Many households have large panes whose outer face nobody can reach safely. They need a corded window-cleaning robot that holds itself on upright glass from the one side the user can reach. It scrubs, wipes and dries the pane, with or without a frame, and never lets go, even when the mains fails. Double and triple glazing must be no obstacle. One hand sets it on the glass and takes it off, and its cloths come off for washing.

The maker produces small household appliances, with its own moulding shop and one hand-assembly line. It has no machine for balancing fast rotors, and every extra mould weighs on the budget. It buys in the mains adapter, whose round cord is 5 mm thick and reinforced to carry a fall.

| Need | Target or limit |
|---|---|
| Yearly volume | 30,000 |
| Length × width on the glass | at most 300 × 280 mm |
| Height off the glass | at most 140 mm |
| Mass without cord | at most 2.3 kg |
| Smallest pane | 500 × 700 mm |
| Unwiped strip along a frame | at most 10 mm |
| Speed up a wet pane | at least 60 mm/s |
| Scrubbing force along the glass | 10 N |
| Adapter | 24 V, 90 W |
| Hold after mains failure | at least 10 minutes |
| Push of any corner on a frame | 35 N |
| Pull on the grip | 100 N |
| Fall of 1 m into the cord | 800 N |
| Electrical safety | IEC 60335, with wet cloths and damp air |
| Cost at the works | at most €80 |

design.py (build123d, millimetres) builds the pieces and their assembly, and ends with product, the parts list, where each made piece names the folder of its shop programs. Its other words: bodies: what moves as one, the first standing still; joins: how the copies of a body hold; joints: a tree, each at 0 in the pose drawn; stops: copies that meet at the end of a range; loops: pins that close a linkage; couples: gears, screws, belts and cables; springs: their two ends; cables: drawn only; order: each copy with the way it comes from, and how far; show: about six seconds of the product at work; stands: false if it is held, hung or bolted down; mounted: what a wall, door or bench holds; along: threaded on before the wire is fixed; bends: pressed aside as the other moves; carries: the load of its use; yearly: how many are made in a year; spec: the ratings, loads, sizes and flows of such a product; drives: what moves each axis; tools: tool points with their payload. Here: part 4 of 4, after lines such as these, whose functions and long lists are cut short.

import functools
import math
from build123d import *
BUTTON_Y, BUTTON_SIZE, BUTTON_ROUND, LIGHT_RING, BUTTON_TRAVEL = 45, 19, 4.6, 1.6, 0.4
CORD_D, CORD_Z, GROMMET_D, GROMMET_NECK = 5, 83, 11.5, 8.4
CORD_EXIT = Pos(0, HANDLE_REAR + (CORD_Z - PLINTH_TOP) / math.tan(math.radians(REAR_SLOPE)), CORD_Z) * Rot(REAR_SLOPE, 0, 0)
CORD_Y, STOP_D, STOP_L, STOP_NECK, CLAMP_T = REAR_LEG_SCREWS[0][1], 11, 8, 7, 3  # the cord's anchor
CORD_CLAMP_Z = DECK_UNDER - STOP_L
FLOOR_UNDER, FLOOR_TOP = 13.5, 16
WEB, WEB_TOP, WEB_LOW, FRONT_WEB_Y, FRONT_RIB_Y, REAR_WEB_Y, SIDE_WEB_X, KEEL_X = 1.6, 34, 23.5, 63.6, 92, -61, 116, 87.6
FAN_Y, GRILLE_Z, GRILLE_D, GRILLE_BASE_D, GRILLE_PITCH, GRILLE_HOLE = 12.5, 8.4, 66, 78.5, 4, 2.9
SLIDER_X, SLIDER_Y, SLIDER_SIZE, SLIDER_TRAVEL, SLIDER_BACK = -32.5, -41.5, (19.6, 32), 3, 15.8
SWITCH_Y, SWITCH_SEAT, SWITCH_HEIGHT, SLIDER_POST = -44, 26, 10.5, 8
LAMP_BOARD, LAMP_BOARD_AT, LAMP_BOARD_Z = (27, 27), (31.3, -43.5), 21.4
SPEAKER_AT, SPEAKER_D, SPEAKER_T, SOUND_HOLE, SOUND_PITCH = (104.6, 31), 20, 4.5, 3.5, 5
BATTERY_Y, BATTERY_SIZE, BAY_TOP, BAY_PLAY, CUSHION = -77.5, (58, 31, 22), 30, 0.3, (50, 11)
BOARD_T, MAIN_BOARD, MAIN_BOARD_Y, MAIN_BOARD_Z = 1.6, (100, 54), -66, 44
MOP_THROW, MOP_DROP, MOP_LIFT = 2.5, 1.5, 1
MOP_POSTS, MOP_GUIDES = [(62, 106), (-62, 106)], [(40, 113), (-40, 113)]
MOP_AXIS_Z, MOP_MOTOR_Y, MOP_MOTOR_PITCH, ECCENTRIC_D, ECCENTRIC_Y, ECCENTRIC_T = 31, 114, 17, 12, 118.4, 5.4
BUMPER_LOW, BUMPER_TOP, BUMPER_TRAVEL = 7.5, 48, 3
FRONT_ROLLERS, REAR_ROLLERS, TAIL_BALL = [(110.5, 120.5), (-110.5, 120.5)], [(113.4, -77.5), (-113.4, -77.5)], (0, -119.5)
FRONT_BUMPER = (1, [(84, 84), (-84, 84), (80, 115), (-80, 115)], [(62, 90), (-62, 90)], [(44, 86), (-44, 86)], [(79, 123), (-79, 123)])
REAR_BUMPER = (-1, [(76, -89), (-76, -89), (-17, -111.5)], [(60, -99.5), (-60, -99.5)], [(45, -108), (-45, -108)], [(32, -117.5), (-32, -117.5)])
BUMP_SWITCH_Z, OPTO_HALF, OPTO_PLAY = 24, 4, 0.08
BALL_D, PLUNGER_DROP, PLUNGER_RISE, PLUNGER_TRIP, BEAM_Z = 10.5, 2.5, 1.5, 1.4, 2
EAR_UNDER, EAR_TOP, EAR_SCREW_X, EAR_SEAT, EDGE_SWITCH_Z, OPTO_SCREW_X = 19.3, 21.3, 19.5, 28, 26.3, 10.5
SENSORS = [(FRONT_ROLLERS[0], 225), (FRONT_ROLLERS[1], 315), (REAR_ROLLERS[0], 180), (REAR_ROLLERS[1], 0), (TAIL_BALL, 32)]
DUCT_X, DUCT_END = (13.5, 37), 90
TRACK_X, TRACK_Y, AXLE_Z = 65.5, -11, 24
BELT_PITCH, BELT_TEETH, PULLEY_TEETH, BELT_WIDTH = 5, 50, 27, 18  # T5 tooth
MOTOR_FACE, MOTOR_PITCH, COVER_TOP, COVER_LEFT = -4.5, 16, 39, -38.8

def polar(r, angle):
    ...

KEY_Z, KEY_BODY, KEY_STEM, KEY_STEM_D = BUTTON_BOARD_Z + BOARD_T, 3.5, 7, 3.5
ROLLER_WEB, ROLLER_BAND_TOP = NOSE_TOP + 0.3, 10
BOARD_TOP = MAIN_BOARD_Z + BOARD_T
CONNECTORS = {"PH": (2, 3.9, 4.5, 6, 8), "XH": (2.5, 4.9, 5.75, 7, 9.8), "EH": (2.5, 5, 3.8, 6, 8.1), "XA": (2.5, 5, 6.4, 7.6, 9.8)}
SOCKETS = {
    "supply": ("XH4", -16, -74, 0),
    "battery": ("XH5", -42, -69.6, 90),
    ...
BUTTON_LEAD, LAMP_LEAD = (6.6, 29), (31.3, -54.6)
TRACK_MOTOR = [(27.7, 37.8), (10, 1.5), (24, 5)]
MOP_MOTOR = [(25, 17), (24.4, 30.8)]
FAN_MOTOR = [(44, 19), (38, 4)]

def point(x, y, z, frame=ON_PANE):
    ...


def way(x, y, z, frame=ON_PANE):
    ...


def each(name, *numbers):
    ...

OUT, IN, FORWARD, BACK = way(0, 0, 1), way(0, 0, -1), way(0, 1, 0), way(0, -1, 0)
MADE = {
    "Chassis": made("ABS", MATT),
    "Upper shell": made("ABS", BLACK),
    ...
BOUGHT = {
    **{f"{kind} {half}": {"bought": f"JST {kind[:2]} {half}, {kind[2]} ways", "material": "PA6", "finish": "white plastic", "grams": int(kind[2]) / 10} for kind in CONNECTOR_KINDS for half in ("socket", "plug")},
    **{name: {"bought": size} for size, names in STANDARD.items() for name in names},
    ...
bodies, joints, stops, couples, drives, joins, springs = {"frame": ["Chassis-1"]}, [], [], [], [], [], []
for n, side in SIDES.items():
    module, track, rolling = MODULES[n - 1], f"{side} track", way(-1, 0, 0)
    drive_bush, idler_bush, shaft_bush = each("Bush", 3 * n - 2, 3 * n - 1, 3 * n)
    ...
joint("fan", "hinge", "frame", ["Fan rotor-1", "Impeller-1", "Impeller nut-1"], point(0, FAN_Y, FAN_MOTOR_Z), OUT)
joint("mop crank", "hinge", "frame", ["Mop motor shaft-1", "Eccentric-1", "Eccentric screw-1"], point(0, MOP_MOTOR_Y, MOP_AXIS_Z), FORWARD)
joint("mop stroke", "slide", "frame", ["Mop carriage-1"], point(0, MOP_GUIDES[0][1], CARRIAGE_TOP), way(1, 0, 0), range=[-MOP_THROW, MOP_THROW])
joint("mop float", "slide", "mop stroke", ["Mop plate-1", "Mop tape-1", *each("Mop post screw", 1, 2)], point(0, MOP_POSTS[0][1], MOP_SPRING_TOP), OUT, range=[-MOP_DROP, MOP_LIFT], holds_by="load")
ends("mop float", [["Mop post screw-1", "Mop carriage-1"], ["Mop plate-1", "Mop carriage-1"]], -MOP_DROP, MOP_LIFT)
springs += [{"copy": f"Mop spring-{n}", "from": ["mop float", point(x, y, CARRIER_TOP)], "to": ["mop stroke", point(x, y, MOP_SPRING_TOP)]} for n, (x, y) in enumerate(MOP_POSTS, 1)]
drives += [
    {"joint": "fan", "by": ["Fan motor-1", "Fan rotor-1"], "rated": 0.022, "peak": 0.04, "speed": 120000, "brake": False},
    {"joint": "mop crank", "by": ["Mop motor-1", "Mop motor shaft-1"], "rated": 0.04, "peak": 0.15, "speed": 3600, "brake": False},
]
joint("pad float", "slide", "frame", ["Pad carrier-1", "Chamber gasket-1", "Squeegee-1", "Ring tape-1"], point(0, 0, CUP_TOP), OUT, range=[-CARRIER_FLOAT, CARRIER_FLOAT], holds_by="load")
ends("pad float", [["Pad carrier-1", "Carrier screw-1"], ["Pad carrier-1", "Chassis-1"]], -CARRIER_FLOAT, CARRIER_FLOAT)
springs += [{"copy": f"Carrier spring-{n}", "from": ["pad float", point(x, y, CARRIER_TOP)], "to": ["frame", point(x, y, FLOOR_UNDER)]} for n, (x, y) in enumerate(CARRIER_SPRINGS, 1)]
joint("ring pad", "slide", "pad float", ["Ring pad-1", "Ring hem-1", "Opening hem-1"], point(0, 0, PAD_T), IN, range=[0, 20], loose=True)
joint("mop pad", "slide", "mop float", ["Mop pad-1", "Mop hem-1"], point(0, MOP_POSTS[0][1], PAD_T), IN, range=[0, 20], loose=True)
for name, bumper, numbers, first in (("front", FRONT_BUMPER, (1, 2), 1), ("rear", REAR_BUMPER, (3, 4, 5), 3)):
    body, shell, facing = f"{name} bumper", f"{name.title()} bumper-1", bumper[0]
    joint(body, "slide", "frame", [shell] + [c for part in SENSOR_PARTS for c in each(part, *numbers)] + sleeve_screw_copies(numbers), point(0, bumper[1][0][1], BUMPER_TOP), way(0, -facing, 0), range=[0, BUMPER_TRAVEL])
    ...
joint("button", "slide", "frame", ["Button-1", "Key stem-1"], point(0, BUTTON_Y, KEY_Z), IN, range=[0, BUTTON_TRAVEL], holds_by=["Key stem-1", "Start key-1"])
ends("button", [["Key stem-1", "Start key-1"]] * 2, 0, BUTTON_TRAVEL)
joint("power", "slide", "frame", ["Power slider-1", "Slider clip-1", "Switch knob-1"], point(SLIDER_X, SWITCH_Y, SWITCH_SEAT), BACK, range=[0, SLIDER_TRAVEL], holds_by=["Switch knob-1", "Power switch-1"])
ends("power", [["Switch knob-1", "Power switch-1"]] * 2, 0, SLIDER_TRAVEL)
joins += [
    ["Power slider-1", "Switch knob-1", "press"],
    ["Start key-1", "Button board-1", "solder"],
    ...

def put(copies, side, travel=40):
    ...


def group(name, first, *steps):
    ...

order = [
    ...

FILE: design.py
    put("@cover", OUT, 80),
    put(each("Shell screw", *range(1, 7)), IN, 70),
    put(["Rating label-1", *each("Carrier spring", 1, 2, 3, 4)], IN),
    group("carrier", "Pad carrier-1", put("Chamber gasket-1", OUT), put("Squeegee-1", IN), put("Ring tape-1", IN)),
    put("@carrier", IN),
    put(each("Carrier screw", *range(1, 6)), IN),
    group("ring pad", "Ring pad-1", {"put": ["Ring hem-1", "Opening hem-1"], "in_place": "threaded"}),
    group("mop pad", "Mop pad-1", {"put": ["Mop hem-1"], "in_place": "threaded"}),
    put("@ring pad", IN),
    put("@mop pad", IN),
]


def cable(d, colours, *corners, on="frame"):
    """A round bundle of cores along straight runs, bent with a radius of three diameters; it starts on the body named."""
    corners, count = [Vector(*c) for c in corners], len(colours)
    runs = [(b - a).normalized() for a, b in zip(corners, corners[1:])]
    spread = 0.52 * d / math.sin(math.pi / count) if count > 1 else 0
    cores = []
    for k, colour in enumerate(colours):
        aside = Plane((0, 0, 0), z_dir=runs[0]).x_dir.rotate(Axis((0, 0, 0), runs[0]), 360 * k / count) * spread
        path = [(corners[0] + aside, runs[0])]
        for corner, before, after in zip(corners[1:], runs, runs[1:]):
            bend = before.get_angle(after)
            back = (3.05 * d + spread) * math.tan(math.radians(bend) / 2)
            path.append((corner - before * back + aside, before))
            aside = aside.rotate(Axis((0, 0, 0), before.cross(after)), bend)
            path.append((corner + after * back + aside, after))
        path.append((corners[-1] + aside, runs[-1]))
        cores.append({"d": d, "finish": colour, "through": [[on if n < 3 else "frame", point(*p), way(*v)] for n, (p, v) in enumerate(path)]})
    return cores


def into(name, shift=0):
    """The last two corners of a lead: over its plug, and on it."""
    kind, x, y, _ = SOCKETS[name]
    top = BOARD_TOP + CONNECTORS[kind[:2]][4]
    return (x + shift, y, top + 6), (x + shift, y, top)


def out_of(place, angle, z, rise):
    """The first two corners of an optical switch's lead."""
    x, y = (p + q for p, q in zip(place, polar(5, angle)))
    return (x, y, z + 4), (x, y, z + 4 + rise)


CORES = ["#c0281e plastic", "black plastic", "white plastic", "#e0c030 plastic", "#2a62b8 plastic", "#2f9a48 plastic"]
POWER, MOTOR, SIGNAL = 1.4, 1.1, 0.9
LUG_TOP = SWITCH_SEAT + SWITCH_HEIGHT
CORD_END = (0, CORD_Y, CORD_CLAMP_Z)
ENCODER_X = MOTOR_FACE + sum(length for _, length in TRACK_MOTOR) - 2.5

# Supply rails, and what hangs on them
#   24 V 3.75 A    adapter, by the cord's four cores to the supply socket, then a 4 A fuse and a diode
#   14.4 V 7 A     battery, by its socket and a second diode; a charger gives it 0.45 A from the 24 V, and is held off while tracks or mop run
#   motor rail     the higher of the two, through the power switch; supply, battery and switch sockets have two 3 A contacts a pole
#                  on the adapter 2.3 A in use, and 3.7 A with all four drives at their limits
#                  on the battery the mop stops: 2.3 A for 15 minutes, and 4.1 A at most when it is steered to safety
#   3.3 V 0.3 A    step-down converter on the motor rail
#   fan motor      motor rail, 35 W in use, limited to 38 W; on the battery 30 W and 2.7 A at most, for 2.7 kPa; fan socket
#   track motors   a DRV8870 each, 0.25 A, limited to 0.7 A; their Hall encoders on 3.3 V; track sockets
#   mop motor      a DRV8870, 0.2 A, limited to 0.6 A; mop socket
#   optical switches, five at the edges and four at the bumpers: 3.3 V, an input each; edge and bump sockets
#                  switched on in the hand, all five edge beams must be clear, or it won't start
#   pressure sensor and lower lamp: 3.3 V, I2C; lamp socket.  Start key and upper lamps: 3.3 V; button socket
#   speaker        PAM8302 on 3.3 V, 0.4 W at most; speaker socket
# There is no stop button: the start key pauses tracks and mop and leaves the fan on, and the power switch cuts all drives.
# The safety rope is looped onto the cord, whose aramid strands carry a fall to the stop under the deck.
cables = [
    *cable(CORD_D, ["black rubber"], (0, -123.5, 120), (CORD_EXIT * Pos(0, 0, 14)).position, (CORD_EXIT * Pos(0, 0, -8)).position, CORD_END),
    *cable(POWER, CORES[:2] * 2, CORD_END, (0, CORD_Y, 49.5), (-25.5, -81, 49.5), (-25.5, -81, 61.4), *into("supply")),
    *cable(POWER, CORES[:2] * 2 + CORES[2:3], (-BATTERY_SIZE[0] / 2, -66.5, 34), (-52.5, -66.5, 34), (-53.5, -69.6, 61), *into("battery")),
    *cable(MOTOR, CORES[:1] * 2, (SLIDER_X, SWITCH_Y + 4.5, LUG_TOP), (SLIDER_X, SWITCH_Y + 4.5, 41), (-24.2, -31.5, 41), (-24.2, -31.5, 61), *into("switch", -2.5)),
    *cable(MOTOR, CORES[:1] * 2, (SLIDER_X, SWITCH_Y, LUG_TOP), (SLIDER_X, SWITCH_Y, 41), (-19.2, -31.5, 41), (-19.2, -31.5, 61), *into("switch", 2.5)),
    *cable(POWER, CORES[:4], (0, FAN_Y - FAN_MOTOR[0][0] / 2, 52), (0, -22, 52), (0, -32, 61), *into("fan")),
    *cable(MOTOR, CORES, *((x, TRACK_Y + ENCODER_X, z) for x, z in ((81.7, 57.2), (77, 60.4), (49, 60.4))), (49, -35, 60), *into("right track")),
    *cable(MOTOR, CORES, *((-x, TRACK_Y - ENCODER_X, z) for x, z in ((81.7, 57.2), (77, 60.4), (62, 60))), *into("left track")),
    *cable(MOTOR, CORES[:2], (0, 68.5, MOP_AXIS_Z + MOP_MOTOR[1][0] / 2), (0, 68.5, 54), (30, 36, 54), (26, -25, 58), *into("mop")),
    *cable(SIGNAL, CORES[:2], (SPEAKER_AT[0], SPEAKER_AT[1] + 5, FLOOR_TOP + SPEAKER_T), (SPEAKER_AT[0], SPEAKER_AT[1] + 5, 55), (57, 32, 55), (57, -79, 58), *into("speaker")),
    *cable(SIGNAL, CORES[:5], (*LAMP_LEAD, LAMP_BOARD_Z + BOARD_T), (*LAMP_LEAD, 34), (52, -66, 34), (52, -68, 59), *into("lamp")),
    *cable(SIGNAL, CORES[:5], (*BUTTON_LEAD, KEY_Z), (*BUTTON_LEAD, 115.6), (BUTTON_LEAD[0], -56, 114), (3.7, -80.5, 79), (3.7, -80, 73), (7.5, -76.5, 67.5), (10, -76.5, 59.6), *into("button")),
    *cable(SIGNAL, CORES[:3], *out_of(*SENSORS[4], EDGE_SWITCH_Z, 6.5), (-16, -96, 37), (-17, -95.5, 59), *into("edge 5"), on="rear bumper"),
]
for n, m in ((1, 1), (2, -1)):
    cables += [
        *cable(SIGNAL, CORES[:3], *out_of(*SENSORS[n - 1], EDGE_SWITCH_Z, 5), (m * 111, 102, 36), (m * 108, 67, 38), (m * 49, 67, 38), (m * 49, 50, 38), (m * 46, 34, 54), (m * 43, -25, 57), *into(f"edge {n}"), on="front bumper"),
        *cable(SIGNAL, CORES[:3], *out_of(FRONT_BUMPER[3][n - 1], 270, BUMP_SWITCH_Z, 9), (m * 42, 52, 38), (m * 38, 38, 54), (m * 33, -25, 57), *into(f"bump {n}")),
        *cable(SIGNAL, CORES[:3], *out_of(*SENSORS[n + 1], EDGE_SWITCH_Z, 4.5), (m * 107, -66, 37), (m * 105, -66, 55), (m * 86, -66, 55), (m * 58, -84, 56), *into(f"edge {n + 2}"), on="rear bumper"),
        *cable(SIGNAL, CORES[:3], *out_of(REAR_BUMPER[3][n - 1], 90, BUMP_SWITCH_Z, 4), (m * 43, -97, 44), (m * 38, -94.5, 59), *into(f"bump {n + 2}")),
    ]


def cleaning(right, left, clock, seconds, **more):
    turn = lambda travel: round(360 * travel / (PULLEY_TEETH * BELT_PITCH))
    moves = {"right track": turn(right), "left track": turn(left), "fan": 2000 * clock, "mop crank": 900 * clock}
    return {"move": {**moves, **{name.replace("_", " "): value for name, value in more.items()}}, "seconds": seconds, "steady": True}


show = [
    {"move": {"button": BUTTON_TRAVEL}, "seconds": 0.2},
    {"move": {"button": 0, "fan": 600}, "seconds": 0.3},
    cleaning(105, 105, 1.6, 1.6),
    cleaning(120, 120, 2, 0.4, front_bumper=BUMPER_TRAVEL),
    cleaning(95, 95, 2.4, 0.4, front_bumper=0),
    cleaning(-8, 198, 4, 1.6, right_front_roller=360, left_rear_roller=360),
    cleaning(57, 263, 5, 1),
    cleaning(72, 278, 5.4, 0.4, plunger_1=-PLUNGER_DROP, plunger_2=-PLUNGER_DROP),
    cleaning(47, 253, 5.8, 0.4, plunger_1=0, plunger_2=0),
]

product = {
    "name": "Window-cleaning robot",
    "yearly": 30000,
    "pieces": {**{name: {"folder": name.lower().replace(" ", "_"), **piece} for name, piece in MADE.items()}, **BOUGHT},
    "bodies": bodies,
    "joins": joins,
    "joints": joints,
    "stops": stops,
    "loops": [{"between": ["mop stroke", "mop crank"], "at": point(0, ECCENTRIC_Y + ECCENTRIC_T / 2, MOP_AXIS_Z + MOP_THROW), "axis": FORWARD, "type": "slot", "along": OUT}],
    "couples": couples,
    "drives": drives,
    "springs": springs,
    "bends": [["Chamber gasket-1", "Chassis-1"]],
    "cables": cables,
    "order": order,
    "show": show,
    "stands": False,
    "mounted": ["Track belt-1", "Track belt-2", "Ring pad-1"],  # suction holds them to the pane
    "tools": [{"on": "Mop plate-1", "at": point(0, MOP_POSTS[0][1], 0), "payload_kg": 0.05}],  # the water in a damp pad
    "carries": [{"on": ["Handle-1"], "newtons": 100, "way": OUT}],
    "spec": {
        "size": [250, 122, 270],  # over the handle
        "grams": 2050,
        "volts": 24,
        "watts": 90,
        "work": [{"drive": "mop crank", "by": "motor", "out": "mop stroke", "travel": 2 * MOP_THROW, "newtons": 10, "rated": 40}],
        # A track's full push on a corner roller, and a fall of 1 m into the cord, which pulls its stop against the deck
        "loads": [
            {"on": "Front roller-1", "newtons": 35, "way": BACK, "at": point(*FRONT_ROLLERS[0], ROLLER_WEB)},
            {"on": "Rear roller-1", "newtons": 35, "way": FORWARD, "at": point(*REAR_ROLLERS[0], ROLLER_WEB)},
            {"on": "Cord stop-1", "newtons": 800, "way": way(0, -0.9, 0.44)},
        ],
        # The bore is that of one of the impeller's eleven passages
        "flows": [{"of": "air", "bar": 0.03, "in": point(0, FAN_Y + 12, GRILLE_Z + 3), "out": point(sum(DUCT_X) / 2, FRONT_WEB_Y + 6, FLOOR_TOP - 1), "bore": 4}],
    },
}
